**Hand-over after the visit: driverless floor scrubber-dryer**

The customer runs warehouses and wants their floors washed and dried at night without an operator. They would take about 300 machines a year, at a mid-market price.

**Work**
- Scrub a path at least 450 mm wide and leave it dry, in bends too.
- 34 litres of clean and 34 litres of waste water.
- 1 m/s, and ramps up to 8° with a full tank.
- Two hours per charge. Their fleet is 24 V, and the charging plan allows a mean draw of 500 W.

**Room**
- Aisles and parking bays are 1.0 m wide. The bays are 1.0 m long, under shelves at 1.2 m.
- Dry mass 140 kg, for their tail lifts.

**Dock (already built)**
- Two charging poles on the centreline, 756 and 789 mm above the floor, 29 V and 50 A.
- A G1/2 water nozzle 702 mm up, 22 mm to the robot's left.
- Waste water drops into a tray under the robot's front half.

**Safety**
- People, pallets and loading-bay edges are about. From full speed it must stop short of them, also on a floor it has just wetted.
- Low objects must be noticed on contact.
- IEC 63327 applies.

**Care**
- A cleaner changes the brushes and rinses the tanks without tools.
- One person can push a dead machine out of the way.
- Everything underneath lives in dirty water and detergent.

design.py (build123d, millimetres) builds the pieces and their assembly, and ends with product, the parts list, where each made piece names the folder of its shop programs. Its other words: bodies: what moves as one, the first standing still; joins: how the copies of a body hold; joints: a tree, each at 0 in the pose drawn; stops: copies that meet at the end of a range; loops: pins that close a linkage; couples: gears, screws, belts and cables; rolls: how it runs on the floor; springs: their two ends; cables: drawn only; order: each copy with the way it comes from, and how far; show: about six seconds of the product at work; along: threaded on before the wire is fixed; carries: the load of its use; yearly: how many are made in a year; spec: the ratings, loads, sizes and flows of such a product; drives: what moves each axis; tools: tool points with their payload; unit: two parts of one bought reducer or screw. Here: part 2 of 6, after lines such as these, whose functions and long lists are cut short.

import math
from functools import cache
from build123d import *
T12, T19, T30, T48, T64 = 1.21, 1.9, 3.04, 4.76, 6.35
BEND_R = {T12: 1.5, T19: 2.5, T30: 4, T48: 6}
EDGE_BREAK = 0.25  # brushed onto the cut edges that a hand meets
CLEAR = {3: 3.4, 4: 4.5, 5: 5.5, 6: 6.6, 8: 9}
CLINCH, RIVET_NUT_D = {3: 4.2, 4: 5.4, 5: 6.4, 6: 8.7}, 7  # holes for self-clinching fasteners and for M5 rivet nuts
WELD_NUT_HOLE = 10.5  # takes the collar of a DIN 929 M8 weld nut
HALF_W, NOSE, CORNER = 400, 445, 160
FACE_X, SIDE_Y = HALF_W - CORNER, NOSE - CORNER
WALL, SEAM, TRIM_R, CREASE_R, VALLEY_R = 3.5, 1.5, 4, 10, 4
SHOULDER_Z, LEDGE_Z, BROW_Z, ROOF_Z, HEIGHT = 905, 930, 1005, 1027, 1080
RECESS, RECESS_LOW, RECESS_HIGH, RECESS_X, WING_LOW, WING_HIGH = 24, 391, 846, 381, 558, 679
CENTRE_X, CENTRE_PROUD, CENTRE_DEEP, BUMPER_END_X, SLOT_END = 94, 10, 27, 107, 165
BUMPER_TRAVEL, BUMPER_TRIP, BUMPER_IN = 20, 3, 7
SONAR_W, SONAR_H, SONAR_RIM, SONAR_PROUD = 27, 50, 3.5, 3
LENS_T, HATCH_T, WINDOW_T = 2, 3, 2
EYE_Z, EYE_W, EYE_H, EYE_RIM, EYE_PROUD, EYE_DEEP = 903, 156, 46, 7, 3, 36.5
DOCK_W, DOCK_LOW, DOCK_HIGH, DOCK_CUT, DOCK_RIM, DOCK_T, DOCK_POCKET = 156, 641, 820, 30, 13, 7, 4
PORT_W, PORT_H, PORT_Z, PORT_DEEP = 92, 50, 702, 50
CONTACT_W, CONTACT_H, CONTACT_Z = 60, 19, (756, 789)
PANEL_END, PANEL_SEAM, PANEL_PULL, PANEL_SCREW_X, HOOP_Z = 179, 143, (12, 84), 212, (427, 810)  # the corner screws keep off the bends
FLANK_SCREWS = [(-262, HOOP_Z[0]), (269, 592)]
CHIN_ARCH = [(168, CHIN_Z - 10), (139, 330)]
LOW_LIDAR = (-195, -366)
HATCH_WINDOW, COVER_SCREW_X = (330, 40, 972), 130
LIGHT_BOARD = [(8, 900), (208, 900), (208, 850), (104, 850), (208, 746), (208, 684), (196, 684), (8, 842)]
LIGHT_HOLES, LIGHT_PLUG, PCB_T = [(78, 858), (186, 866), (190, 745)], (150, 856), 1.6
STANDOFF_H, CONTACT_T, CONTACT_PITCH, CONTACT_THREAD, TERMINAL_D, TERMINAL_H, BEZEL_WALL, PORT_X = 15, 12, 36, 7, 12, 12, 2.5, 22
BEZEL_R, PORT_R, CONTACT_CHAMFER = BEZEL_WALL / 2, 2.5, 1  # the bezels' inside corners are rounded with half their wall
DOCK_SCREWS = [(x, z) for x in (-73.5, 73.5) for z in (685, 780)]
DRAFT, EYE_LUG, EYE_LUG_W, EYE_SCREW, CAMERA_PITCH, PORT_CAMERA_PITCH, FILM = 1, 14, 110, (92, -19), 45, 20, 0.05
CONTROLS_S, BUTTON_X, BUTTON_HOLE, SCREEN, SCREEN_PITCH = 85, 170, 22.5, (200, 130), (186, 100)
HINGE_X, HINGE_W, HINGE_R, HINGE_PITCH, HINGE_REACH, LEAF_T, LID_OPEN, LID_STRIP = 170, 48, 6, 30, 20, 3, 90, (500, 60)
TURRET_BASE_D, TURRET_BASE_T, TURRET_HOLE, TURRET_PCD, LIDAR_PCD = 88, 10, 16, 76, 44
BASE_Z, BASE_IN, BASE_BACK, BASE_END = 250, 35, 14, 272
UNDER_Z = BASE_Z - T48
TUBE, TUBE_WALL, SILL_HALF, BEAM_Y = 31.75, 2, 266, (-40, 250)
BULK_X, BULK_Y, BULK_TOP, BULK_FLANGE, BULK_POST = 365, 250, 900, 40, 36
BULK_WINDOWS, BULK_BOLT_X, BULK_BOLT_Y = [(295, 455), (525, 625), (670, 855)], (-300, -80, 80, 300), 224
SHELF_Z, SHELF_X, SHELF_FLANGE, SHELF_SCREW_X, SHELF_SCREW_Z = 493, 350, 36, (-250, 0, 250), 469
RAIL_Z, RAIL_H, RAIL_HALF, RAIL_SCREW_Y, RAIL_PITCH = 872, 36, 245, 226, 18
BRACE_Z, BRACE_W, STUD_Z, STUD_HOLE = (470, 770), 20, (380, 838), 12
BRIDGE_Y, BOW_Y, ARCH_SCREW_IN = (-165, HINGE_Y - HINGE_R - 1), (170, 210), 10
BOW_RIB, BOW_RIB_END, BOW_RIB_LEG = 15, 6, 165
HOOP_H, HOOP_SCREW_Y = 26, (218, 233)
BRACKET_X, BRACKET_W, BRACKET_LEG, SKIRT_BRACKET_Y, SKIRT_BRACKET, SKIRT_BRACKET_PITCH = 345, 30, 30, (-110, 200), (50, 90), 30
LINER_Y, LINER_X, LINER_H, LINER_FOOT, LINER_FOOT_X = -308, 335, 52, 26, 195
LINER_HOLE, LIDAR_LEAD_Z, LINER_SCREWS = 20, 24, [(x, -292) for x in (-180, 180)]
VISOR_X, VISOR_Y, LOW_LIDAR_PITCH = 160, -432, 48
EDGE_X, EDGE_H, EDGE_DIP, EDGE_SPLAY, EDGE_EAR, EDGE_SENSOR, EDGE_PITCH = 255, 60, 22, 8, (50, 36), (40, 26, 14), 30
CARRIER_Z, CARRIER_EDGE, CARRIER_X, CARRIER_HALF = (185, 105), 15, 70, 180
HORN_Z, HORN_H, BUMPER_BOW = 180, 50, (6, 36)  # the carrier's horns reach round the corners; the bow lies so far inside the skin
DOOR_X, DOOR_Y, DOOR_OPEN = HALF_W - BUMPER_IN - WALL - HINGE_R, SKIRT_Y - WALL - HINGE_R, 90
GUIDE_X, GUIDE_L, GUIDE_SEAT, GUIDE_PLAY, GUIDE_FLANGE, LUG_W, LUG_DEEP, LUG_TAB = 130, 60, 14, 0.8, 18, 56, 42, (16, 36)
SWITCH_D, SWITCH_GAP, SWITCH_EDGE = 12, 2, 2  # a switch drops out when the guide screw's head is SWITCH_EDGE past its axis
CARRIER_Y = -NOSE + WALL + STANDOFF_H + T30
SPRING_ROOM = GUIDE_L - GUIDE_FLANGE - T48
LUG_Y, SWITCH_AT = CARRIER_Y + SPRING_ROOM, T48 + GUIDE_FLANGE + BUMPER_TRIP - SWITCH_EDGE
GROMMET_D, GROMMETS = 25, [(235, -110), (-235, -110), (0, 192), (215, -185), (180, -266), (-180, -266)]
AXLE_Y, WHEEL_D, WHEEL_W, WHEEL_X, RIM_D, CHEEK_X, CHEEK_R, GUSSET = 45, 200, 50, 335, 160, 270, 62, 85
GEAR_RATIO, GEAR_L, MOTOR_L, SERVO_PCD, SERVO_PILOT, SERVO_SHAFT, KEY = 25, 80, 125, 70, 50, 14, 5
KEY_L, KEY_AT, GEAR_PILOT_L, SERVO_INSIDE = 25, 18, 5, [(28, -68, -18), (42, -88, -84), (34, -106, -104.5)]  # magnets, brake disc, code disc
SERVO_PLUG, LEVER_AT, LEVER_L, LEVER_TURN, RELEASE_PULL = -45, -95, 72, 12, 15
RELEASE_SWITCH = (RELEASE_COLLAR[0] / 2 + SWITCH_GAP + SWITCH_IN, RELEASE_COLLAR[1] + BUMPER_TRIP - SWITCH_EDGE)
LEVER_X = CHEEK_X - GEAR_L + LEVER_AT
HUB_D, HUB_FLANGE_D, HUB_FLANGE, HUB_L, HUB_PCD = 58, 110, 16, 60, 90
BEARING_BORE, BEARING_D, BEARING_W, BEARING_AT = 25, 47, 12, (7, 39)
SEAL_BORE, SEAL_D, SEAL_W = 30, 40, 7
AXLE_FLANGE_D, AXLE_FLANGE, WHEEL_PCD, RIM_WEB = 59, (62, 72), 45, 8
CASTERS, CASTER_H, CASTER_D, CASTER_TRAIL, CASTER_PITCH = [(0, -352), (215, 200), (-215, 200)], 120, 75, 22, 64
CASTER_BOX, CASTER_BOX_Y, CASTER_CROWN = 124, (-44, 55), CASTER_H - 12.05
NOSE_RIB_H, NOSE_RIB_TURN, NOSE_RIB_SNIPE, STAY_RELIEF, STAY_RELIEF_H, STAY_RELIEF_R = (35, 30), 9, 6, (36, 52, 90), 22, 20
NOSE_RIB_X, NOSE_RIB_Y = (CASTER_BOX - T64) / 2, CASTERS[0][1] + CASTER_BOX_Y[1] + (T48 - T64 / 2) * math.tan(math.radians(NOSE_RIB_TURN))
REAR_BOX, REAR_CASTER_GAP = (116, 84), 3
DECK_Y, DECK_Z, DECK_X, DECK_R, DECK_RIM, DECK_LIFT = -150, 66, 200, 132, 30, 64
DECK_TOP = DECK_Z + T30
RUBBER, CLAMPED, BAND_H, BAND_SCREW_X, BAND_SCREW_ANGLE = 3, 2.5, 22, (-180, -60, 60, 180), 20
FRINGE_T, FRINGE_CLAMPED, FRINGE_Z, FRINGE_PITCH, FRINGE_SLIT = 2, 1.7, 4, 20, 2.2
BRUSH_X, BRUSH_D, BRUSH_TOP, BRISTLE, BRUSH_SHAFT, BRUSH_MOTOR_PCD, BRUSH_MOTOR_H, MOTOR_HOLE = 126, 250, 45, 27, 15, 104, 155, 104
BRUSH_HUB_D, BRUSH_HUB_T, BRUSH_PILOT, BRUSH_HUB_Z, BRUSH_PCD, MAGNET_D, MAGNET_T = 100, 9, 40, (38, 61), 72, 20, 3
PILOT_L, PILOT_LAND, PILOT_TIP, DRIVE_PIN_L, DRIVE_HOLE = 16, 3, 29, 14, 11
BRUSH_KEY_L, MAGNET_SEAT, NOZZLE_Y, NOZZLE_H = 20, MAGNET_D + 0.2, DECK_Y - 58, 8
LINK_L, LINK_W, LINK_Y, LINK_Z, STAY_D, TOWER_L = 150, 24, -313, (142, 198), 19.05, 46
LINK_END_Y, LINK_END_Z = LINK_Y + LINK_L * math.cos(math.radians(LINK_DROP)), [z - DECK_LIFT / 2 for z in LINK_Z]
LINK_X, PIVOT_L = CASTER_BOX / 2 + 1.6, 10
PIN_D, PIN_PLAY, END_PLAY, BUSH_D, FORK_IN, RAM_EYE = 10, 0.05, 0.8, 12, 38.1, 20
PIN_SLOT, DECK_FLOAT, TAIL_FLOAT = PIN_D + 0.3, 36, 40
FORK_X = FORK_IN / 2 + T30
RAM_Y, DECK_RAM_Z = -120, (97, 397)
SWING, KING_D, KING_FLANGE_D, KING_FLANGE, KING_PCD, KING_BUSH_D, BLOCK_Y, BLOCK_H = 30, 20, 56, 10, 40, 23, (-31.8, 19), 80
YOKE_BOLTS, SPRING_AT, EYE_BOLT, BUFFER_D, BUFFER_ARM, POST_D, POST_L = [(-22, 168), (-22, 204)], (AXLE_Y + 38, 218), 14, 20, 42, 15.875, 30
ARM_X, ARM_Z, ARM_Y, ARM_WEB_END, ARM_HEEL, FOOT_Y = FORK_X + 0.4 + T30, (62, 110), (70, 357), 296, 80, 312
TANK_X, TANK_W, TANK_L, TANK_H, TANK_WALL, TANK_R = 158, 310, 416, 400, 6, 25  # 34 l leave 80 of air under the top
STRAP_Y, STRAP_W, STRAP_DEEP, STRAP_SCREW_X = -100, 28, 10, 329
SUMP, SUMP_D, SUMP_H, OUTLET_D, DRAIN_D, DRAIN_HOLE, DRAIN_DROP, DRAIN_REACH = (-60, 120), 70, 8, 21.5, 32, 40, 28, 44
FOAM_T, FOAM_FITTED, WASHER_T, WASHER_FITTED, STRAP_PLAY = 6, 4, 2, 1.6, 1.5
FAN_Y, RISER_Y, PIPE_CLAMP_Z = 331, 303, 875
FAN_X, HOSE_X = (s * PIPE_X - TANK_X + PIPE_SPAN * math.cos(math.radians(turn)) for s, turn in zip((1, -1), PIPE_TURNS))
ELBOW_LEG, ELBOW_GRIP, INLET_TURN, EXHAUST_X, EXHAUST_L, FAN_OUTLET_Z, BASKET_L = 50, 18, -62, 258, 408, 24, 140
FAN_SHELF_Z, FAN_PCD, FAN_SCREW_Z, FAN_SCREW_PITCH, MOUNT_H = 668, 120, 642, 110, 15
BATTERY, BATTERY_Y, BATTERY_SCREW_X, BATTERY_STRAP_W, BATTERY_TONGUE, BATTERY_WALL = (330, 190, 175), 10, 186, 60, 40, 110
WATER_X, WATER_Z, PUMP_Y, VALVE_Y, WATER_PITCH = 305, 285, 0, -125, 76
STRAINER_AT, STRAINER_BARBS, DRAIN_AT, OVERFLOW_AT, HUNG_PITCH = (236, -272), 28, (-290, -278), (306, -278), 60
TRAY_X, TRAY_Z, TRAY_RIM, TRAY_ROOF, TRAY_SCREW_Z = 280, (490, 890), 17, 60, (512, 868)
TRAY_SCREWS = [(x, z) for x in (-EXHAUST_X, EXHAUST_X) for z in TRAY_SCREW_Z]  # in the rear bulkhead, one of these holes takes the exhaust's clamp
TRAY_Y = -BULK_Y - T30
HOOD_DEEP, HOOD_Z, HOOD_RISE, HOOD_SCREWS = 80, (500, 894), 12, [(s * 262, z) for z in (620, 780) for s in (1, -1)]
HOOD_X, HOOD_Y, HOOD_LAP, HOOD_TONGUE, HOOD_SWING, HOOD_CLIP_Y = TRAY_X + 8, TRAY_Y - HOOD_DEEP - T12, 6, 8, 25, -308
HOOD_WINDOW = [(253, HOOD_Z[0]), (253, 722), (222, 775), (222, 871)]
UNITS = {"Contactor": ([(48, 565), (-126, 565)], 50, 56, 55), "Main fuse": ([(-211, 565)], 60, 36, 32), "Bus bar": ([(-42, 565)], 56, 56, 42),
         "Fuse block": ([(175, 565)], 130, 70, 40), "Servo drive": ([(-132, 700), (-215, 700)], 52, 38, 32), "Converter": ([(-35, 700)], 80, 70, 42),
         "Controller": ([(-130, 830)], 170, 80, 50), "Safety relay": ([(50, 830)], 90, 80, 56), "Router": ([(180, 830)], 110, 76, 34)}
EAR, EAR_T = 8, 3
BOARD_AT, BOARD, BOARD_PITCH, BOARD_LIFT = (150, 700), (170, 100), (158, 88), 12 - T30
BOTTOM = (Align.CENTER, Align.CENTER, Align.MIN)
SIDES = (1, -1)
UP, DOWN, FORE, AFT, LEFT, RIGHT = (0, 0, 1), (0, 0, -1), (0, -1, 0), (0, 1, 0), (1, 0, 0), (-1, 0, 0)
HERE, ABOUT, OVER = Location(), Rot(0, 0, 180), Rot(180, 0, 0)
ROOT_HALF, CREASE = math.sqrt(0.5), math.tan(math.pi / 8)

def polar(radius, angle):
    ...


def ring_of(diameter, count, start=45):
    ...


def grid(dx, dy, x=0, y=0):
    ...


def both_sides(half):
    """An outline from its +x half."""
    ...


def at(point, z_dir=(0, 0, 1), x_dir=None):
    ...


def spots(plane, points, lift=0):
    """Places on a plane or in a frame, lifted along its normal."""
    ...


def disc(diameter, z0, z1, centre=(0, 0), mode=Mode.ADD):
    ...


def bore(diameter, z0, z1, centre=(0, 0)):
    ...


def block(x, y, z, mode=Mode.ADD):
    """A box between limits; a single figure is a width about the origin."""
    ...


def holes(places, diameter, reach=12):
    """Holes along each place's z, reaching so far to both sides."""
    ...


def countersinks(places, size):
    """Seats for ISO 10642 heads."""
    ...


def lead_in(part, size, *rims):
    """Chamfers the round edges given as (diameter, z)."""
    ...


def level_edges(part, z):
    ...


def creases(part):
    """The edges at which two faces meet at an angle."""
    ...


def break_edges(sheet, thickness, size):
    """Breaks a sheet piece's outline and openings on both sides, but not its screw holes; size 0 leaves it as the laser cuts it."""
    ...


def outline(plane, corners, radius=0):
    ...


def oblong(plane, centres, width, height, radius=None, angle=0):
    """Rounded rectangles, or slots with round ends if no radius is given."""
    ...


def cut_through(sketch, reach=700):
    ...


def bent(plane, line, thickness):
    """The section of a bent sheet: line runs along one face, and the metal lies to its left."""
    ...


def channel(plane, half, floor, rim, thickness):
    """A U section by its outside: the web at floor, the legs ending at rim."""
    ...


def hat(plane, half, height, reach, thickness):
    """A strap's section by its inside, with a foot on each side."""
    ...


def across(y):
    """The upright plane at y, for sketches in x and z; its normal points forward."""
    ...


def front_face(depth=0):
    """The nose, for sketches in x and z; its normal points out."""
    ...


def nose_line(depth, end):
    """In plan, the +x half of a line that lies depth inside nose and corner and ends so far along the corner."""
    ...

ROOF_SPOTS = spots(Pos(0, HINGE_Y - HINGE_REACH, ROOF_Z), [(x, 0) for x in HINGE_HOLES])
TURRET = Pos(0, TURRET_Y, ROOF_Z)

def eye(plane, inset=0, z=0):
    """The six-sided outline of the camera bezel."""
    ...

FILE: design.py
@cache
def make_left_light_board():
    with BuildPart() as board:
        extrude(outline(Plane.XY, LIGHT_BOARD, 2), PCB_T, dir=UP)
        holes(spots(HERE, LIGHT_HOLES), 4.3)
    return board.part


@cache
def make_right_light_board():
    with BuildPart() as board:
        mirror(make_left_light_board(), Plane.YZ)
    return board.part


def sonar_seat():
    return oblong(Plane.XY, [(0, 0)], SONAR_W + 0.6, SONAR_H + 0.6)


@cache
def make_sonar_bezel():
    with BuildPart() as bezel:
        extrude(oblong(Plane.XY, [(0, 0)], SONAR_W + 2 * SONAR_RIM, SONAR_H + 2 * SONAR_RIM), SONAR_PROUD, taper=2 * DRAFT)
        chamfer(bezel.edges().group_by(Axis.Z)[-1], SONAR_PROUD / 2)
        extrude(sonar_seat(), SONAR_PROUD, taper=2 * DRAFT, mode=Mode.SUBTRACT)
    return bezel.part


EYE_PARTING = -EYE_PROUD - WALL - BEZEL_WALL


@cache
def make_camera_bezel():
    with BuildPart() as bezel:
        extrude(eye(Plane.XY.offset(EYE_PARTING)), -EYE_PARTING, taper=2 * DRAFT)
        extrude(eye(-Plane.XY.offset(EYE_PARTING)), EYE_DEEP + EYE_PARTING, taper=DRAFT)
        chamfer(bezel.edges().group_by(Axis.Z)[-1], 1)
        # The lug that is bonded behind the cover, with a rounded root
        root = Vector(-EYE_H / 2, EYE_PARTING)
        lug = [root + corner for corner in (polar(BEZEL_WALL, DRAFT - 90), (1, BEZEL_WALL), (-EYE_LUG, BEZEL_WALL), (-EYE_LUG, 0))]
        with BuildSketch(Plane.YZ) as section:
            Polygon(root, *lug, align=None)
            fillet(section.vertices().sort_by_distance(root)[0], BEZEL_R)
        extrude(amount=EYE_LUG_W / 2, both=True)
        extrude(eye(Plane.XY.offset(-EYE_DEEP), BEZEL_WALL), EYE_DEEP - BEZEL_WALL, taper=DRAFT, mode=Mode.SUBTRACT)
        cut_through(eye(Plane.XY, EYE_RIM))
    return bezel.part


@cache
def make_camera_window():
    with BuildPart() as window:
        extrude(eye(Plane.XY, BEZEL_WALL + 1), WINDOW_T)
    return window.part


@cache
def make_camera_plate():
    # Closes the bezel and carries the camera
    with BuildPart() as plate:
        extrude(eye(Plane.XY, 0.5), -HATCH_T)
        extrude(oblong(Plane.XY, [(0, EYE_SCREW[1])], 2 * EYE_SCREW[0] + 20, 20), -HATCH_T)
        holes(spots(HERE, both_sides([EYE_SCREW])), CLEAR[4])
        holes(spots(HERE, both_sides([(CAMERA_PITCH / 2, 0)])), CLEAR[3])
        holes([HERE], 14)
    return plate.part


CONTACT_BACK = DOCK_T - DOCK_POCKET + 1 - CONTACT_T
PORT_BACK = DOCK_T - DOCK_POCKET - PORT_DEEP
CONTACT_HOLES = [(s * CONTACT_PITCH / 2, z) for z in CONTACT_Z for s in SIDES]
PORT_CAMERA_HOLES = [(-PORT_X + s * PORT_CAMERA_PITCH / 2, PORT_Z + 10) for s in SIDES]


def dock_shield(inset, z, top_cut=0):
    """The outline of the dock bezel; its pocket has the upper corners cut as well."""
    w, low, high, cut = DOCK_W / 2 - inset, DOCK_LOW + inset, DOCK_HIGH - min(inset, 0.75 * inset + 1), DOCK_CUT - 0.6 * inset
    return outline(Plane.XY.offset(z), both_sides([(w - cut, low), (w, low + cut), *[(w, high - top_cut)] * bool(top_cut), (w - top_cut, high)]))


def dock_cups(wall, top):
    """The cup of the port and the insulating seats of the contacts, grown by wall."""
    port = oblong(Plane.XY.offset(top), [(0, PORT_Z)], PORT_W + 2 * wall, PORT_H + 2 * wall, PORT_R + wall)
    seats = oblong(Plane.XY.offset(top), [(0, z) for z in CONTACT_Z], CONTACT_W + 1 + 2 * wall, CONTACT_H + 1 + 2 * wall)
    with BuildPart() as cups:
        for sketch, floor in ((port, PORT_BACK), (seats, CONTACT_BACK)):
            extrude([-face for face in sketch.faces()], top - floor + wall, taper=DRAFT)
            fillet(level_edges(cups, floor - wall), BEZEL_R + wall)
    return cups.part


def dock_groove():
    """The hollow behind the rim, round four screw bosses."""
    deep = DOCK_T - BEZEL_WALL
    with BuildPart() as groove:
        extrude(dock_shield(BEZEL_WALL, 0), deep, taper=2 * DRAFT)
        loft([dock_shield(DOCK_RIM + 3.5, 0, 16), dock_shield(DOCK_RIM - 1, deep, 16)], ruled=True, mode=Mode.SUBTRACT)
        extrude(oblong(Plane.XY, [(x + math.copysign(4, x), z) for x, z in DOCK_SCREWS], 16, 8), deep, taper=-2 * DRAFT, mode=Mode.SUBTRACT)
        fillet([e for e in creases(groove) if e.center().Z > 1], BEZEL_R)
    return groove.part


def dock_pocket():
    with BuildPart() as pocket:
        loft([dock_shield(DOCK_RIM, DOCK_T, 16), dock_shield(DOCK_RIM + DOCK_POCKET, DOCK_T - DOCK_POCKET, 16)], ruled=True)
        fillet(pocket.edges() - level_edges(pocket, DOCK_T), BEZEL_R)
    return pocket.part


@cache
def make_dock_bezel():
    with BuildPart() as bezel:
        extrude(dock_shield(0, 0), DOCK_T, taper=2 * DRAFT)
        chamfer(bezel.edges().group_by(Axis.Z)[-1], 1.5)
        # The rim is cored from behind
        add(dock_groove(), mode=Mode.SUBTRACT)
        add(dock_pocket(), mode=Mode.SUBTRACT)
        add(dock_cups(BEZEL_WALL, 0))
        back = bezel.faces().sort_by_distance((0, sum(CONTACT_Z) / 2, 0))[0]
        fillet([edge for root in back.inner_wires() for edge in root.edges()], BEZEL_R)
        add(dock_cups(0, DOCK_T - DOCK_POCKET), mode=Mode.SUBTRACT)
        holes(spots(HERE, CONTACT_HOLES, CONTACT_BACK), CLEAR[5], 5)
        # The terminals pass clear through the seats, so that brass bears on copper
        holes(spots(HERE, [(0, z) for z in CONTACT_Z], CONTACT_BACK), TERMINAL_D + 0.6, 5)
        holes(spots(HERE, PORT_CAMERA_HOLES, PORT_BACK), CLEAR[3], 5)
        holes([Pos(-PORT_X, PORT_Z - 8, PORT_BACK)], 14, 5)
        holes([Pos(PORT_X, PORT_Z, PORT_BACK)], 21.5, 5)  # G1/2 bulkhead coupler
        holes(spots(HERE, DOCK_SCREWS), 4, 5)  # M3 heat-set inserts
    return bezel.part


@cache
def make_charging_contact():
    threads = spots(HERE, [(k * CONTACT_PITCH / 2, 0) for k in (-1, 0, 1)])
    with BuildPart() as contact:
        extrude(oblong(Plane.XY, [(0, 0)], CONTACT_W, CONTACT_H), CONTACT_T)
        chamfer(level_edges(contact, 0), CONTACT_CHAMFER)  # clears the round in its seat
        holes(threads, 5, CONTACT_THREAD)
        holes(threads, 4.2, CONTACT_THREAD + 2)
    return contact.part


@cache
def make_turret_base():
    with BuildPart() as base:
        disc(TURRET_BASE_D, 0, TURRET_BASE_T)
        bore(TURRET_HOLE, 0, TURRET_BASE_T)
        lead_in(base, 1, (TURRET_BASE_D, TURRET_BASE_T))
        holes(spots(HERE, ring_of(TURRET_PCD, 3, 90)), CLEAR[4])
        holes(spots(HERE, ring_of(LIDAR_PCD, 3, 30)), CLEAR[4])
        countersinks([p * OVER for p in spots(HERE, ring_of(LIDAR_PCD, 3, 30))], 4)
    return base.part


BRACKET_REACH = HALF_W - WALL - BRACKET_X
SKIRT_BRACKET_HOLES = [(BRACKET_REACH, s * SKIRT_BRACKET_PITCH / 2) for s in SIDES]


@cache
def make_cover_bracket():
    # Ties the rear end of a side panel or skirt to the frame
    with BuildPart() as bracket:
        extrude(bent(Plane.XZ, [(0, BRACKET_LEG), (0, 0), (BRACKET_REACH + 10, 0)], T30), BRACKET_W / 2, both=True)
        holes([Pos(BRACKET_REACH, 0)], CLEAR[5])
        holes([at((0, 0, FLANK_SCREWS[1][0] - BULK_Y), LEFT)], CLINCH[4])
    return bracket.part


@cache
def make_skirt_bracket():
    # Bonded inside the deep end of a skirt, where it takes a kick
    width, leg = SKIRT_BRACKET
    with BuildPart() as bracket:
        extrude(bent(Plane.XZ, [(0, leg), (0, 0), (BRACKET_REACH + 14, 0)], T48), width / 2, both=True)
        holes(spots(HERE, SKIRT_BRACKET_HOLES), CLEAR[5])
    return bracket.part


@cache
def make_release_bracket():
    # Holds a switch over the collar of the brake release, which leaves it in the first 3 of the pull
    reach, depth = RELEASE_SWITCH
    with BuildPart() as bracket:
        extrude(bent(Plane.YZ, [(reach, depth - SWITCH_D), (reach, -WALL), (-18, -WALL)], T30), 18, both=True)
        holes([HERE], BUTTON_HOLE)
        holes([at((0, reach, depth), AFT)], SWITCH_D)  # M12 x 1
    return bracket.part


def sleeve(outside, inside, length):
    with BuildPart() as tube:
        disc(outside, 0, length)
        bore(inside, 0, length)
        lead_in(tube, 0.4, (outside, 0), (outside, length))
    return tube.part


@cache
def make_panel_spacer():
    return sleeve(15, CLEAR[4], HALF_W - WALL - BULK_X - T30)


# ================================================================ Frame

BULK_BOLTS = [(x, -BULK_BOLT_Y) for x in BULK_BOLT_X]
SHELF_SCREWS = [(x, SHELF_SCREW_Z) for x in SHELF_SCREW_X]
BATTERY_SCREWS = [(x, s * y) for x, y in ((-BATTERY_SCREW_X, BATTERY_STRAP_W / 2 - 12), (BATTERY_SCREW_X, BATTERY_WALL / 2 + 22)) for s in SIDES]
WATER_SCREWS = [(WATER_X + s * WATER_PITCH / 2, y) for y in (PUMP_Y, VALVE_Y) for s in SIDES]
HUNG_SCREWS = [(x + s * HUNG_PITCH / 2, y) for x, y in (STRAINER_AT, DRAIN_AT) for s in SIDES]
ADJUSTERS = both_sides([(LEVER_X, AXLE_Y + LEVER_L)])
PIPE_CLAMPS = [(HOSE_X, PIPE_CLAMP_Z), (EXHAUST_X, TRAY_SCREW_Z[0])]
FAN_SCREWS = [(FAN_X + s * FAN_SCREW_PITCH / 2, FAN_SCREW_Z) for s in SIDES]
RAIL_SCREWS = grid(2 * RAIL_SCREW_Y, RAIL_PITCH, y=RAIL_Z)
BRACE_ENDS = [(s * RAIL_SCREW_Y, z) for s, z in zip((-1, 1), BRACE_Z)]
SILL_NUT_Y = [*(SKIRT_BRACKET_Y[0] + dy for _, dy in SKIRT_BRACKET_HOLES), SKIRT_BRACKET_Y[1]]
ARCH_SCREWS = [(y, RAIL_Z) for y0, y1 in (BRIDGE_Y, BOW_Y) for y in (y0 + ARCH_SCREW_IN, y1 - ARCH_SCREW_IN)]
LOW_LIDAR_SCREWS = grid(LOW_LIDAR_PITCH, LOW_LIDAR_PITCH, *LOW_LIDAR)
EDGE_SEATS = [Pos(s * EDGE_X, LINER_Y, EDGE_H) * Rot(EDGE_DIP, 0, 0) * Pos(0, 12 - EDGE_EAR[1], T19) * Rot(0, 0, s * EDGE_SPLAY) for s in SIDES]
EDGE_HOLES = both_sides([(EDGE_PITCH / 2, 0)])
KING = Pos(0, AXLE_Y)
BUFFERS = [KING * Rot(0, 0, s * SWING) * Pos(s * (FORK_X + BUFFER_D / 2), -BUFFER_ARM, UNDER_Z) for s in SIDES]


@cache
def make_base_plate():
    half = HALF_W - BASE_IN
    with BuildPart() as plate:
        nose = [(FACE_X - BASE_IN * CREASE, BASE_BACK + BASE_IN - NOSE), (half, BASE_BACK + BASE_IN * CREASE - SIDE_Y)]
        extrude(outline(Plane.XY, both_sides([*nose, (half, BASE_END)]), 6), -T48)
        # Slots that locate the bumper lugs by their tabs
        with Locations(*both_sides([(GUIDE_X + s * (LUG_W - T48) / 2, LUG_Y + sum(LUG_TAB) / 2) for s in SIDES])):
            Box(T48 + 0.3, LUG_TAB[1] - LUG_TAB[0] + 0.3, 3 * T48, mode=Mode.SUBTRACT)
        # The brush motors and the deck's ram rise through the plate
        holes(spots(HERE, both_sides([(BRUSH_X, DECK_Y + 2)])), MOTOR_HOLE)
        cut_through(oblong(Plane.XY, [(0, RAM_Y - 19)], 37, 76, 6))
        # Windows that drain the battery bay
        cut_through(oblong(Plane.XY, both_sides([(88, 167)]), 104, 66, 12))
        holes(spots(HERE, GROMMETS), GROMMET_D)
        holes([Pos(*DRAIN_AT)], DRAIN_D + 2)
        holes([Pos(*OVERFLOW_AT)], OUTLET_D)
        holes(spots(Pos(*STRAINER_AT), both_sides([(STRAINER_BARBS / 2, 0)])), 14)
        holes(spots(HERE, HUNG_SCREWS), CLEAR[5])
        holes(spots(HERE, ADJUSTERS), 8)
        holes([KING], KING_D + 0.3)
        countersinks(spots(KING, ring_of(KING_PCD, 4)), 5)
        holes([p for end in (HERE, ABOUT) for p in spots(end, BULK_BOLTS)], WELD_NUT_HOLE)
        holes(spots(Pos(0, BATTERY_Y), BATTERY_SCREWS), CLINCH[6])
        holes(spots(HERE, WATER_SCREWS + LINER_SCREWS), 4)
        holes(spots(HERE, LOW_LIDAR_SCREWS), 3)
    return plate.part


def box_tube(length):
    with BuildPart() as tube:
        extrude(oblong(Plane.YZ, [(0, 0)], TUBE, TUBE, TUBE_WALL + 1), length / 2, both=True)
        cut_through(oblong(Plane.YZ, [(0, 0)], TUBE - 2 * TUBE_WALL, TUBE - 2 * TUBE_WALL, 1))
    return tube.part


@cache
def make_sill():
    with BuildPart() as sill:
        add(box_tube(2 * SILL_HALF))
        holes([Pos(y, 0, -TUBE / 2) for y in SILL_NUT_Y], RIVET_NUT_D, 5)
    return sill.part


@cache
def make_cross_beam():
    return box_tube(2 * BRACKET_X - TUBE)


@cache
def make_wheel_cheek():
    top = UNDER_Z - WHEEL_D / 2
    with BuildPart() as cheek:
        with BuildSketch():
            Circle(CHEEK_R)
            Rectangle(2 * CHEEK_R, top, align=(Align.CENTER, Align.MIN))
        extrude(amount=T64)
        holes([HERE], HUB_D + 0.3)
        holes(spots(HERE, ring_of(HUB_PCD, 4, 0)), 6)
        holes(spots(HERE, ring_of(SERVO_PCD, 4)), CLEAR[5])
        holes([Pos(SPRING_AT[0] - AXLE_Y, SPRING_AT[1] - WHEEL_D / 2)], 5)
    return cheek.part


@cache
def make_gusset():
    with BuildPart() as gusset:
        extrude(outline(Plane.XY, [(10, 0), (GUSSET, 0), (GUSSET, 10), (10, GUSSET), (0, GUSSET), (0, 10)]), T64 / 2, both=True)
    return gusset.part


@cache
def make_cheek_rib():
    # Takes the wheel's load over the tyre to the sill
    with BuildPart() as rib:
        block((-T64, CHEEK_X + TUBE / 2 - BRACKET_X), (0, TUBE), T64)
    return rib.part


@cache
def make_nose_rib():
    # Carries the front caster's knocks from its bracket's wall to the cross beam, and is relieved over the raised deck's upper stay
    (front, deep), (start, end, run_out), (cos, sin) = NOSE_RIB_H, STAY_RELIEF, polar(1, NOSE_RIB_TURN)
    length = (BEAM_Y[0] - TUBE / 2 - NOSE_RIB_Y - T64 / 2 * sin) / cos
    corners = [(0, 0), (0, -front), (start, -STAY_RELIEF_H), (end, -STAY_RELIEF_H), (run_out, -deep), (length, -deep), (length, -NOSE_RIB_SNIPE), (length - NOSE_RIB_SNIPE, 0)]
    with BuildPart() as rib:
        extrude(outline(Plane.YZ, corners), T64 / 2, both=True)
        fillet(level_edges(rib, -STAY_RELIEF_H).filter_by(Axis.X), STAY_RELIEF_R)
    return rib.part


@cache
def make_stop_post():
    with BuildPart() as post:
        disc(POST_D, 0, POST_L)
    return post.part


@cache
def make_caster_bracket():
    with BuildPart() as bracket:
        extrude(channel(across(CASTER_BOX_Y[1]), CASTER_BOX / 2, 0, UNDER_Z - CASTER_H, T48), CASTER_BOX_Y[1] - CASTER_BOX_Y[0])
        cut_through(oblong(Plane.YZ, [(-2, 64)], 48, 70, 10))
        holes(spots(HERE, grid(CASTER_PITCH, CASTER_PITCH)), WELD_NUT_HOLE)
        holes(spots(Plane.YZ, [(LINK_Y - CASTERS[0][1], z - CASTER_H) for z in LINK_Z]), 8, CASTER_BOX)
    return bracket.part


@cache
def make_rear_caster_bracket():
    (width, length), top = REAR_BOX, UNDER_Z - CASTER_H - REAR_CASTER_GAP
    with BuildPart() as bracket:
        extrude(channel(Plane.XZ, width / 2, 0, top, T48), length / 2, both=True)
        # Its walls are notched round the cross beam
        block(width, (BEAM_Y[1] - TUBE / 2 - CASTERS[1][1] - 0.5, length), (top - TUBE - 0.5, top), Mode.SUBTRACT)
        cut_through(oblong(Plane.YZ, [(-3, 62)], 36, 66, 10))
        holes(spots(HERE, grid(CASTER_PITCH, CASTER_PITCH)), WELD_NUT_HOLE)
    return bracket.part


@cache
def make_ram_tower():
    pin = DECK_RAM_Z[1] - BASE_Z
    with BuildPart() as tower:
        extrude(channel(Plane.XY, FORK_X, 26, -15, T30), pin + DECK_FLOAT + 15)
        # At work the ram runs right out and its pin rides up in the slot, so the deck floats on its own weight
        cut_through(oblong(Plane.YZ, [(0, pin + DECK_FLOAT / 2)], PIN_SLOT, PIN_D + DECK_FLOAT))
    return tower.part


@cache
def make_bumper_lug():
    foot, top = CARRIER_Z[1] - CARRIER_EDGE, BASE_Z - 1
    with BuildPart() as lug:
        extrude(channel(Plane.XY.offset(foot), LUG_W / 2, 0, LUG_DEEP, T48), top - foot)
        for span in ((0, LUG_TAB[0]), (LUG_TAB[1], LUG_DEEP)):
            block(LUG_W, span, (UNDER_Z, top), Mode.SUBTRACT)
        holes(spots(across(0), [(0, z) for z in CARRIER_Z]), GUIDE_SEAT)
        holes(spots(Plane.YZ, [(SWITCH_AT, z) for z in CARRIER_Z]), SWITCH_D, LUG_W)  # M12 x 1
    return lug.part


CARRIER_SPOTS = spots(front_face(WALL + STANDOFF_H), both_sides([(CARRIER_X, z) for z in CARRIER_Z]))
DOOR_HINGES = [at((s * DOOR_X, DOOR_Y, HORN_Z), (0, 0, s), (s, 0, 0)) for s in SIDES]
LEAF_HOLES = [at((-HINGE_R, -HINGE_REACH, s * HINGE_PITCH / 2), RIGHT) for s in SIDES]
HORN_SPOTS = [hinge * hole for hinge in DOOR_HINGES for hole in LEAF_HOLES]
HORN_TOP = HORN_Z + HORN_H / 2


@cache
def make_bumper_carrier():
    depth, x, foot = WALL + STANDOFF_H, DOOR_X - HINGE_R, CARRIER_Z[1] - CARRIER_EDGE
    knee, crease = nose_line(depth, (x - FACE_X) / ROOT_HALF + depth)
    with BuildPart() as carrier:
        extrude(bent(Plane.XY.offset(foot), both_sides([(x, DOOR_Y - HINGE_R - 2), knee, crease])[::-1], T30), HORN_TOP - foot, dir=UP)
        for s in SIDES:
            block((s * CARRIER_HALF, s * HALF_W), (-NOSE, 0), (foot, HORN_TOP - HORN_H), Mode.SUBTRACT)
        holes(CARRIER_SPOTS + HORN_SPOTS, CLEAR[4], 5)
        holes(spots(across(CARRIER_Y), both_sides([(GUIDE_X, z) for z in CARRIER_Z])), 8.4)
    return carrier.part


@cache
def make_bumper_bow():
    # Welded flat on the carrier's upper edge; it is notched for the walls of the bumper's centre, and cranked forward round the caster bracket
    (outer, inner), end = BUMPER_BOW, SLOT_END + 30
    front, back, notch, crank = outer - NOSE, inner - NOSE, CARRIER_Y - T30, CASTER_BOX / 2 + 4
    fore = [*nose_line(outer, end), (CENTRE_X + 16, front), (CENTRE_X + 11, notch), (CENTRE_X, notch), (CENTRE_X - 10, front - CENTRE_PROUD)]
    aft = [*nose_line(inner, end), (crank + CENTRE_PROUD, back), (crank, back - CENTRE_PROUD)]
    with BuildPart() as bow:
        extrude(outline(Plane.XY.offset(HORN_TOP), [*both_sides(aft), *reversed(both_sides(fore))], 3), T48, dir=UP)
    return bow.part


@cache
def make_guide_bush():
    # The short, wide bore lets the bumper rock, so a touch at any edge moves one guide screw off its switch
    tight, length = GUIDE_SEAT + 0.08, 4.5
    with BuildPart() as bush:
        disc(18, -GUIDE_FLANGE, 0)
        disc(tight, 0, length)
        bore(PIN_D + GUIDE_PLAY, -GUIDE_FLANGE, length)
        bore(PIN_D + 3, -GUIDE_FLANGE, -2)
        lead_in(bush, 0.4, (tight, length))
    return bush.part


@cache
def make_stop_sleeve():
    return sleeve(18, PIN_D + 0.2, SPRING_ROOM - BUMPER_TRAVEL)


def round_tube(outside, wall, length):
    with BuildPart() as tube:
        disc(outside, 0, length)
        bore(outside - 2 * wall, 0, length)
    return tube.part


BUMPER_SPRING = (22, 1.5, SPRING_ROOM)


@cache
def make_bumper_spring():
    return round_tube(*BUMPER_SPRING)


@cache
def make_bulkhead():
    notch, rim = 10, BULK_FLANGE - BULK_Y
    with BuildPart() as bulkhead:
        extrude(channel(Plane.XY.offset(BASE_Z + notch), BULK_X, -BULK_Y, rim, T30), BULK_TOP - BASE_Z - 2 * notch)
        extrude(bent(Plane.YZ, [(rim, BULK_TOP), (-BULK_Y, BULK_TOP), (-BULK_Y, BASE_Z), (rim, BASE_Z)], T30), BULK_X - notch, both=True)
        for z0, z1 in BULK_WINDOWS:
            cut_through(oblong(across(-BULK_Y), [(0, (z0 + z1) / 2)], 2 * (BULK_X - BULK_POST), z1 - z0, 20), 5)
        holes(spots(Pos(0, 0, BASE_Z), BULK_BOLTS), CLEAR[8], 5)
        holes(spots(across(-BULK_Y), SHELF_SCREWS), CLEAR[5], 5)
        holes(spots(across(-BULK_Y), TRAY_SCREWS + [(-x, z) for x, z in FAN_SCREWS + PIPE_CLAMPS[:1]]), CLINCH[6], 5)
        holes(spots(across(-BULK_Y), both_sides([(BRACKET_X, FLANK_SCREWS[1][1])])), CLINCH[5], 5)
        holes(spots(Plane.YZ, [(-y, z) for y in HOOP_SCREW_Y for z in HOOP_Z] + [p for p in RAIL_SCREWS if p[0] < 0]), CLINCH[5], HALF_W)
        holes(spots(Plane.YZ, [(-RAIL_SCREW_Y, z) for z in STUD_Z]), STUD_HOLE, HALF_W)
        holes([at((s * BULK_X, -RAIL_SCREW_Y, z), LEFT) for s, z in zip(SIDES, BRACE_Z)], CLINCH[6], 5)
    return bulkhead.part


@cache
def make_tank_shelf():
    half = BULK_Y - T30
    with BuildPart() as shelf:
        extrude(channel(Plane.YZ, half, 0, -SHELF_FLANGE, T30), SHELF_X - 10, both=True)
        extrude(channel(Plane.XZ, SHELF_X, 0, -SHELF_FLANGE, T30), half - 10, both=True)
        holes(spots(Pos(*SUMP), both_sides([(TANK_X, 0)])), SUMP_D + 2 * SUMP_H + 12, 5)
        holes(spots(HERE, both_sides([(STRAP_SCREW_X, STRAP_Y)])), CLINCH[5], 5)
        holes(spots(Plane.XZ, [(x, z - SHELF_Z) for x, z in SHELF_SCREWS]), CLINCH[5], BULK_Y)
    return shelf.part


@cache
def make_top_rail():
    with BuildPart() as rail:
        extrude(oblong(Plane.YZ, [(0, RAIL_Z)], 2 * RAIL_HALF, RAIL_H, 4), T48 / 2, both=True)
        holes(spots(Plane.YZ, RAIL_SCREWS), CLEAR[5])
        holes(spots(Plane.YZ, ARCH_SCREWS), 4)
    return rail.part


@cache
def make_side_brace():
    a, b = (Vector(*end) for end in BRACE_ENDS)
    with BuildPart() as brace:
        extrude(oblong(Plane.YZ.offset(BULK_X), [(a + b) / 2], (b - a).length + BRACE_W, BRACE_W, angle=(b - a).get_angle(Vector(LEFT))), T48)
        holes(spots(Plane.YZ, BRACE_ENDS, BULK_X), CLEAR[6])
    return brace.part


def roof_arch(y0, y1):
    x, top = BULK_X + T48 + T30, ROOF_Z - WALL
    with BuildPart() as arch:
        extrude(bent(across(y1), both_sides([(x, RAIL_Z - 12), (x, BULK_TOP), (x - top + BULK_TOP, top)]), T30), y1 - y0)
        holes(spots(Plane.YZ, [p for p in ARCH_SCREWS if y0 < p[0] < y1]), CLEAR[4], HALF_W)
    return arch.part

@cache
def make_sensor_bridge():
    with BuildPart() as bridge:
        add(roof_arch(*BRIDGE_Y))
        cut_through(oblong(Plane.XY.offset(ROOF_Z), both_sides([(145, -95)]), 160, 90, 15), 10)
        holes(ROOF_SPOTS, CLEAR[4])
        holes(spots(TURRET, ring_of(TURRET_PCD, 3, 90)), CLINCH[4])
        holes([TURRET], 2.5 * TURRET_HOLE)
    return bridge.part


@cache
def make_lid_bow():
    return roof_arch(*BOW_Y)


@cache
def make_bow_rib():
    # Stitch-welded on edge under the lid's bow, which then bears 300 N at under half its yield; it tapers over the side leads
    top = ROOF_Z - WALL
    knee = Vector(BULK_X + T48 + T30 - top + BULK_TOP - T30 * CREASE, top - T30)
    foot = knee + polar(BOW_RIB_LEG, -45)
    with BuildPart() as rib:
        extrude(outline(Plane.XZ, both_sides([(p.X, p.Y) for p in (knee - (BOW_RIB * CREASE, BOW_RIB), foot - polar(BOW_RIB_END, 45), foot, knee)])), T48 / 2, both=True)
        fillet([e for e in rib.edges().filter_by(Axis.Y) if e.center().Z > top - 2 * BOW_RIB], 2 * BEND_R[T30])
    return rib.part


@cache
def make_cover_hoop():
    depth, x = RECESS + WALL, BULK_X + T30
    knee, crease = nose_line(depth, (x - FACE_X) / ROOT_HALF + depth)
    with BuildPart() as hoop:
        extrude(bent(Plane.XY, both_sides([(x, 8 - HOOP_SCREW_Y[0]), knee, crease])[::-1], T30), HOOP_H / 2, both=True)
        # A notch clears the seat of the upper contact
        cut_through(oblong(Plane.XZ, [(0, -HOOP_H / 2)], CONTACT_W + 14, 12, 3))
        holes(spots(front_face(depth), both_sides([(PANEL_SCREW_X, 0), (COVER_SCREW_X, 0)])), CLINCH[4], 5)
        holes(spots(Plane.YZ, [(-y, 0) for y in HOOP_SCREW_Y]), CLEAR[5], HALF_W)
        holes(spots(Plane.YZ, [(FLANK_SCREWS[0][0], 0)]), CLINCH[4], HALF_W)
    return hoop.part


@cache
def make_slot_liner(edge=EDGE_BREAK):
    # The back of the laser's slot, with a visor that rises to the arch in the chin
    visor = [(VISOR_Y, CHIN_ARCH[1][1] - BASE_Z), (LINER_Y, LINER_H + 6)]
    with BuildPart() as liner:
        extrude(bent(Plane.YZ, [*visor, (LINER_Y, 0), (LINER_Y + LINER_FOOT, 0)], T19), LINER_X, both=True)
        for s in SIDES:
            block((s * VISOR_X, s * HALF_W), (-NOSE, 0), (LINER_H, 2 * LINER_H), Mode.SUBTRACT)
            block((s * LINER_FOOT_X, s * HALF_W), (-NOSE, 0), (0, 6), Mode.SUBTRACT)
        # Two ears behind the chin aim the edge sensors
        ear = [Vector(LINER_Y, EDGE_H) - polar(EDGE_EAR[1], EDGE_DIP), Vector(LINER_Y, EDGE_H), Vector(LINER_Y, LINER_H / 2)]
        for s in SIDES:
            extrude(bent(Plane.YZ.offset(s * EDGE_X), ear, T19), EDGE_EAR[0] / 2, both=True)
        holes([p for seat in EDGE_SEATS for p in spots(seat, EDGE_HOLES)], CLINCH[4], 4)
        holes(spots(HERE, LINER_SCREWS), CLEAR[4])
        holes(spots(across(LINER_Y), [(LOW_LIDAR[0], LIDAR_LEAD_Z)]), LINER_HOLE, 4)
        break_edges(liner, T19, edge)
    return liner.part


BATTERY_END, BATTERY_STRAP_Z = BATTERY[0] / 2 + STRAP_PLAY, BATTERY[2] + FOAM_FITTED


@cache
def make_battery_tray():
    # Open to the right; the wall at its left end stops the battery and holds down the strap's tongue
    half, wall, slot = BATTERY[1] / 2 + T19 + STRAP_PLAY, BATTERY_END + T19, BATTERY_STRAP_Z + 2 * T19
    with BuildPart() as tray:
        extrude(channel(Plane.YZ, half, 0, 25, T19), BATTERY_SCREW_X + 12, both=True)
        cut_through(oblong(Plane.XY, [(wall + 30, 0)], 80, BATTERY_WALL + 8, 2))
        extrude(bent(Plane.XZ, [(0, 0), (wall, 0), (wall, slot + 10)], T19), BATTERY_WALL / 2, both=True)
        cut_through(oblong(Plane.YZ, [(0, slot - 2)], BATTERY_TONGUE + 5, 4))
        holes(spots(HERE, BATTERY_SCREWS), CLEAR[6])
    return tray.part


@cache
def make_battery_strap():
    tip, shoulder, half = BATTERY_END + 12, BATTERY_END - 2, BATTERY_TONGUE / 2
    with BuildPart() as strap:
        line = [(-BATTERY_SCREW_X - 12, 0), (-BATTERY_END, 0), (-BATTERY_END, BATTERY_STRAP_Z), (tip, BATTERY_STRAP_Z)]
        extrude(bent(Plane.XZ, line, T19), BATTERY_STRAP_W / 2, both=True)
        for s in SIDES:
            cut_through(outline(Plane.XY, [(x, s * y) for x, y in ((shoulder, 2 * half), (shoulder, half), (tip - 4, half), (tip, half - 4), (tip, 2 * half))]))
        holes(spots(HERE, BATTERY_SCREWS[:2]), CLEAR[6])
    return strap.part


@cache
def make_tank_strap():
    with BuildPart() as strap:
        extrude(hat(Plane.XZ, TANK_X + TANK_W / 2 + STRAP_PLAY, TANK_H - STRAP_DEEP + FOAM_FITTED, STRAP_SCREW_X + 10, T19), STRAP_W / 2, both=True)
        holes(spots(HERE, both_sides([(STRAP_SCREW_X, 0)])), CLEAR[5])
    return strap.part


@cache
def make_fan_bracket():
    back = BULK_Y - FAN_Y
    with BuildPart() as bracket:
        extrude(bent(Plane.YZ, [(72, 0), (back, 0), (back, -40)], T30), 72, both=True)
        holes([HERE], 96)
        holes(spots(HERE, ring_of(FAN_PCD, 3, 90)), CLEAR[5])
        holes(spots(across(back), [(x - FAN_X, z - FAN_SHELF_Z) for x, z in FAN_SCREWS]), CLEAR[6], 5)
    return bracket.part


UNIT_SCREWS = [(x + s * (w / 2 + EAR), z) for places, w, _, _ in UNITS.values() for x, z in places for s in SIDES]


@cache
def make_electronics_tray():
    low, high = TRAY_Z
    with BuildPart() as tray:
        extrude(channel(Plane.XY.offset(low + 10), TRAY_X, -BULK_Y, -BULK_Y - TRAY_RIM, T30), high - low - 20)
        extrude(bent(Plane.YZ, [(-BULK_Y - TRAY_RIM, low), (-BULK_Y, low), (-BULK_Y, high), (-BULK_Y - TRAY_ROOF, high)], T30), TRAY_X - 10, both=True)
        holes(spots(across(TRAY_Y), TRAY_SCREWS), CLEAR[6], 4)
        holes(spots(across(TRAY_Y), UNIT_SCREWS + HOOD_SCREWS), CLINCH[4], 4)
        holes(spots(across(TRAY_Y), grid(*BOARD_PITCH, *BOARD_AT)), CLINCH[3], 4)
    return tray.part


@cache
def make_tray_hood():
    # Sheds what drips through the roof, and stays on the frame; leads and cooling air come in from below
    (low, high), notch = HOOD_Z, 4
    with BuildPart() as hood:
        extrude(channel(Plane.XY.offset(low), HOOD_X, HOOD_Y, TRAY_Y - TRAY_RIM, T12), high - low - notch)
        extrude(bent(Plane.YZ, [(8 - BULK_Y, high + HOOD_RISE), (HOOD_Y, high), (HOOD_Y, low)], T12), HOOD_X - notch, both=True)
        cut_through(outline(across(HOOD_Y), both_sides([(HOOD_WINDOW[0][0], low - 10), *HOOD_WINDOW[1:]]), 2), 4)
        holes(spots(across(HOOD_Y), HOOD_SCREWS), CLEAR[4], 4)
    return hood.part


@cache
def make_hood_door():
    # Parts the fill hose from the electrics. Its tongue hooks behind the hood; with two screws out it swings forward and leaves through the service window
    *edge, (half, top) = HOOD_WINDOW
    y, knee = HOOD_Y - T12, top - 3
    with BuildPart() as door:
        extrude(bent(Plane.YZ, [(y + HOOD_TONGUE, knee + HOOD_TONGUE), (y, knee), (y, HOOD_Z[0])], T12), half - 3, both=True)
        extrude(outline(across(HOOD_Y), both_sides([(x + HOOD_LAP, z) for x, z in (*edge, (half, knee - 4))]), 3), T12, dir=FORE)
        extrude(oblong(across(HOOD_Y), HOOD_SCREWS[:2], 20, 24, 4), T12, dir=FORE)
        holes(spots(across(HOOD_Y), HOOD_SCREWS[:2]), CLEAR[4], 4)
    return door.part


@cache
def make_cleaning_board():
    with BuildPart() as board:
        extrude(oblong(Plane.XY, [(0, 0)], *BOARD, 2), PCB_T)
        holes(spots(HERE, grid(*BOARD_PITCH)), 3.2)
    return board.part


# ================================================================ Wheel drives

BEARING_END, BEARING_GAP = BEARING_AT[1] + BEARING_W, BEARING_AT[1] - BEARING_AT[0] - BEARING_W
TYRE_AT = (WHEEL_X - WHEEL_W / 2 - CHEEK_X, WHEEL_X + WHEEL_W / 2 - CHEEK_X)
KEYWAY_DEEP, AXLE_SOCKET = 2.3, 36  # DIN 6885 keyway for a 5 mm key


@cache
def make_hub_housing():
    with BuildPart() as housing:
        disc(HUB_D, 0.3, HUB_L)
        disc(HUB_FLANGE_D, T64, HUB_FLANGE)
        bore(SERVO_PILOT, 0, GEAR_PILOT_L + 0.3)  # pilot of a 60 mm gearbox
        bore(BEARING_D, 0, BEARING_END)  # H7 seat of two 6005 bearings
        bore(SEAL_D, 0, HUB_L)
        lead_in(housing, 0.5, (HUB_D, 0.3), (HUB_D, HUB_L), (SERVO_PILOT, 0.3), (BEARING_D, GEAR_PILOT_L + 0.3), (SEAL_D, HUB_L), (HUB_FLANGE_D, HUB_FLANGE))
        holes(spots(HERE, ring_of(HUB_PCD, 4, 0), T64), CLEAR[6])
        holes(spots(HERE, ring_of(SERVO_PCD, 4), T64), CLEAR[5])
    return housing.part


@cache
def make_bearing_spacer():
    return sleeve(BEARING_D - 0.2, 41, BEARING_GAP)


@cache
def make_inner_spacer():
    return sleeve(SEAL_BORE, BEARING_BORE + 0.2, BEARING_GAP)


@cache
def make_axle():
    end = AXLE_FLANGE[1] + 4
    with BuildPart() as axle:
        disc(BEARING_BORE, 1, BEARING_END)  # k5 seat of two 6005 bearings
        disc(SEAL_BORE, BEARING_END, AXLE_FLANGE[0])
        disc(AXLE_FLANGE_D, *AXLE_FLANGE)
        disc(SEAL_BORE - 0.05, AXLE_FLANGE[1], end)
        # Groove for a DIN 471 circlip
        bore(BEARING_D, BEARING_AT[0] - 1.3, BEARING_AT[0])
        disc(23.9, BEARING_AT[0] - 1.3, BEARING_AT[0])
        bore(SERVO_SHAFT, 0, end)
        bore(20, AXLE_SOCKET, end)
        lead_in(axle, 0.5, (BEARING_BORE, 1), (SERVO_SHAFT, 1), (SEAL_BORE, BEARING_END), (SEAL_BORE - 0.05, end))
        block((0, SERVO_SHAFT / 2 + KEYWAY_DEEP), KEY, (0, AXLE_SOCKET), Mode.SUBTRACT)
        holes(spots(HERE, ring_of(WHEEL_PCD, 5, 0), AXLE_FLANGE[1]), 6)
    return axle.part


@cache
def make_wheel_rim():
    face = AXLE_FLANGE[1]
    with BuildPart() as rim:
        disc(RIM_D, *TYRE_AT)
        bore(RIM_D - 16, TYRE_AT[0], face)
        bore(RIM_D - 16, face + RIM_WEB, TYRE_AT[1])
        bore(SEAL_BORE, *TYRE_AT)
        lead_in(rim, 1, (RIM_D, TYRE_AT[0]), (RIM_D, TYRE_AT[1]), (SEAL_BORE, face))
        holes(spots(HERE, ring_of(WHEEL_PCD, 5, 0), face), CLEAR[6])
    return rim.part


# ================================================================ Brush deck

BAND_Z = DECK_Z - DECK_RIM / 2


def deck_spots(radius):
    """The screws of the front half of the deck's band."""
    ends = [(s, Vector(s * math.cos(math.radians(BAND_SCREW_ANGLE)), -math.sin(math.radians(BAND_SCREW_ANGLE)))) for s in SIDES]
    return [at((x, -radius, BAND_Z), FORE) for x in BAND_SCREW_X] + [at(Vector(s * DECK_X, 0, BAND_Z) + way * radius, way) for s, way in ends]


def deck_strip(radius, thickness, z0, z1, hole):
    """A strip round the front half of the deck, from that radius outward."""
    gap = polar(2 * DECK_R, -0.25)
    with BuildPart() as strip:
        with BuildSketch(Plane.XY.offset(z0)):
            SlotCenterToCenter(2 * DECK_X, 2 * (radius + thickness))
            SlotCenterToCenter(2 * DECK_X, 2 * radius, mode=Mode.SUBTRACT)
            Polygon(*both_sides([(DECK_X + gap[0], -2 * DECK_R), (DECK_X + gap[0], gap[1]), (DECK_X, 0)]), align=None, mode=Mode.INTERSECT)
        extrude(amount=z1 - z0)
        holes(deck_spots(radius), hole)
    return strip.part


@cache
def make_deck_plate(edge=EDGE_BREAK):
    with BuildPart() as plate:
        with BuildSketch():
            SlotCenterToCenter(2 * DECK_X, 2 * (DECK_R + FRINGE_T + 1))
        extrude(amount=T30)
        for s in SIDES:
            holes([Pos(s * BRUSH_X, 0)], 36.4)
            holes(spots(Pos(s * BRUSH_X, 0), ring_of(BRUSH_MOTOR_PCD, 4)), CLEAR[6])
            holes([Pos(s * BRUSH_X, NOZZLE_Y - DECK_Y)], 8.4)
        break_edges(plate, T30, edge)
    return plate.part


@cache
def make_deck_rim(edge=EDGE_BREAK):
    with BuildPart() as rim:
        add(deck_strip(DECK_R - T48, T48, DECK_Z - DECK_RIM, DECK_Z, 4))
        break_edges(rim, T48, edge)
    return rim.part


@cache
def make_splash_skirt():
    # Slit to a fringe below the rim, so that it folds away as the bristles wear and takes no load off the brushes
    straight = [at((x, -DECK_R, 0), UP, FORE) for x in range(FRINGE_PITCH // 2 - DECK_X, DECK_X, FRINGE_PITCH)]
    count = round(math.pi / 2 * DECK_R / FRINGE_PITCH)
    ends = [Pos(s * DECK_X, 0) * Rot(0, 0, s * 90 * (k + 0.5) / count - 90) * Pos(DECK_R, 0) for s in SIDES for k in range(count)]
    with BuildPart() as skirt:
        add(deck_strip(DECK_R, FRINGE_T, FRINGE_Z, DECK_Z - 1, CLEAR[4]))
        with Locations(*straight, *ends):
            Box(12, FRINGE_SLIT, DECK_Z - DECK_RIM, align=BOTTOM, mode=Mode.SUBTRACT)
    return skirt.part


@cache
def make_skirt_band(edge=EDGE_BREAK):
    with BuildPart() as band:
        add(deck_strip(DECK_R + FRINGE_CLAMPED, T12, BAND_Z - BAND_H / 2, BAND_Z + BAND_H / 2, CLEAR[4]))
        break_edges(band, T12, edge)
    return band.part


@cache
def make_deck_tower():
    top = LINK_END_Z[1] - DECK_TOP + LINK_W / 2
    with BuildPart() as tower:
        extrude(channel(Plane.XZ, CASTER_BOX / 2, 0, top, T48), TOWER_L / 2, both=True)
        for s in SIDES:
            cut_through(outline(Plane.YZ, [(s * TOWER_L / 2, 40), (s * TOWER_L / 2, top), (s * 14, top)]))
        holes(spots(Plane.YZ, [(0, z - DECK_TOP) for z in LINK_END_Z]), 8, CASTER_BOX)
    return tower.part


@cache
def make_ram_clevis():
    pin = DECK_RAM_Z[0] - DECK_TOP
    with BuildPart() as clevis:
        extrude(channel(Plane.XZ, FORK_X, 0, pin + 13, T30), 15, both=True)
        holes([at((0, 0, pin), LEFT)], PIN_D, FORK_IN)
    return clevis.part


@cache
def make_deck_link():
    with BuildPart() as link:
        extrude(oblong(Plane.YZ, [(LINK_L / 2, 0)], LINK_L + LINK_W, LINK_W), T64 / 2, both=True)
        holes(spots(Plane.YZ, [(0, 0), (LINK_L, 0)]), BUSH_D)
    return link.part


STAY = (STAY_D, 2.5, 2 * LINK_X)


@cache
def make_link_stay():
    return round_tube(*STAY)


@cache
def make_brush_hub():
    # The cone centres a brush that is offered blind, long before the pins touch it
    tip, land = BRUSH_TOP - PILOT_L, BRUSH_TOP - PILOT_LAND
    with BuildPart() as hub:
        disc(BRUSH_PILOT, land, BRUSH_HUB_Z[1])
        with Locations((0, 0, tip)):
            Cone(PILOT_TIP / 2, BRUSH_PILOT / 2, land - tip, align=BOTTOM)
        bore(24, tip, BRUSH_HUB_Z[0])
        disc(BRUSH_HUB_D, BRUSH_TOP, BRUSH_TOP + BRUSH_HUB_T)
        bore(BRUSH_SHAFT, *BRUSH_HUB_Z)
        lead_in(hub, 0.5, (BRUSH_SHAFT, BRUSH_HUB_Z[1]))
        block((0, BRUSH_SHAFT / 2 + KEYWAY_DEEP), KEY, BRUSH_HUB_Z, Mode.SUBTRACT)
        holes(spots(HERE, ring_of(BRUSH_PCD, 3, 0), BRUSH_TOP), 8)
        holes(spots(HERE, ring_of(BRUSH_PCD, 3, 60), BRUSH_TOP), MAGNET_SEAT, MAGNET_T)
    return hub.part


def clevis_pin(grip):
    """A headed pin with the groove of a DIN 6799 clip; the head bears at z = 0."""
    groove, end = -grip - END_PLAY, -grip - 5
    with BuildPart() as pin:
        disc(15, 0, 3)
        disc(PIN_D - PIN_PLAY, groove, 0)
        disc(8, groove - 1.05, groove)
        disc(PIN_D - PIN_PLAY, end, groove - 1.05)
        lead_in(pin, 0.7, (PIN_D - PIN_PLAY, end), (15, 3))
    return pin.part


@cache
def make_short_pin():
    return clevis_pin(2 * FORK_X)


@cache
def make_long_pin():
    return clevis_pin(2 * ARM_X)


@cache
def make_eye_spacer():
    return sleeve(15, PIN_D + 0.1, (FORK_IN - RAM_EYE) / 2 - 0.2)


@cache
def make_arm_spacer():
    return sleeve(15, PIN_D + 0.1, ARM_X - T30 - RAM_EYE / 2 - 0.2)
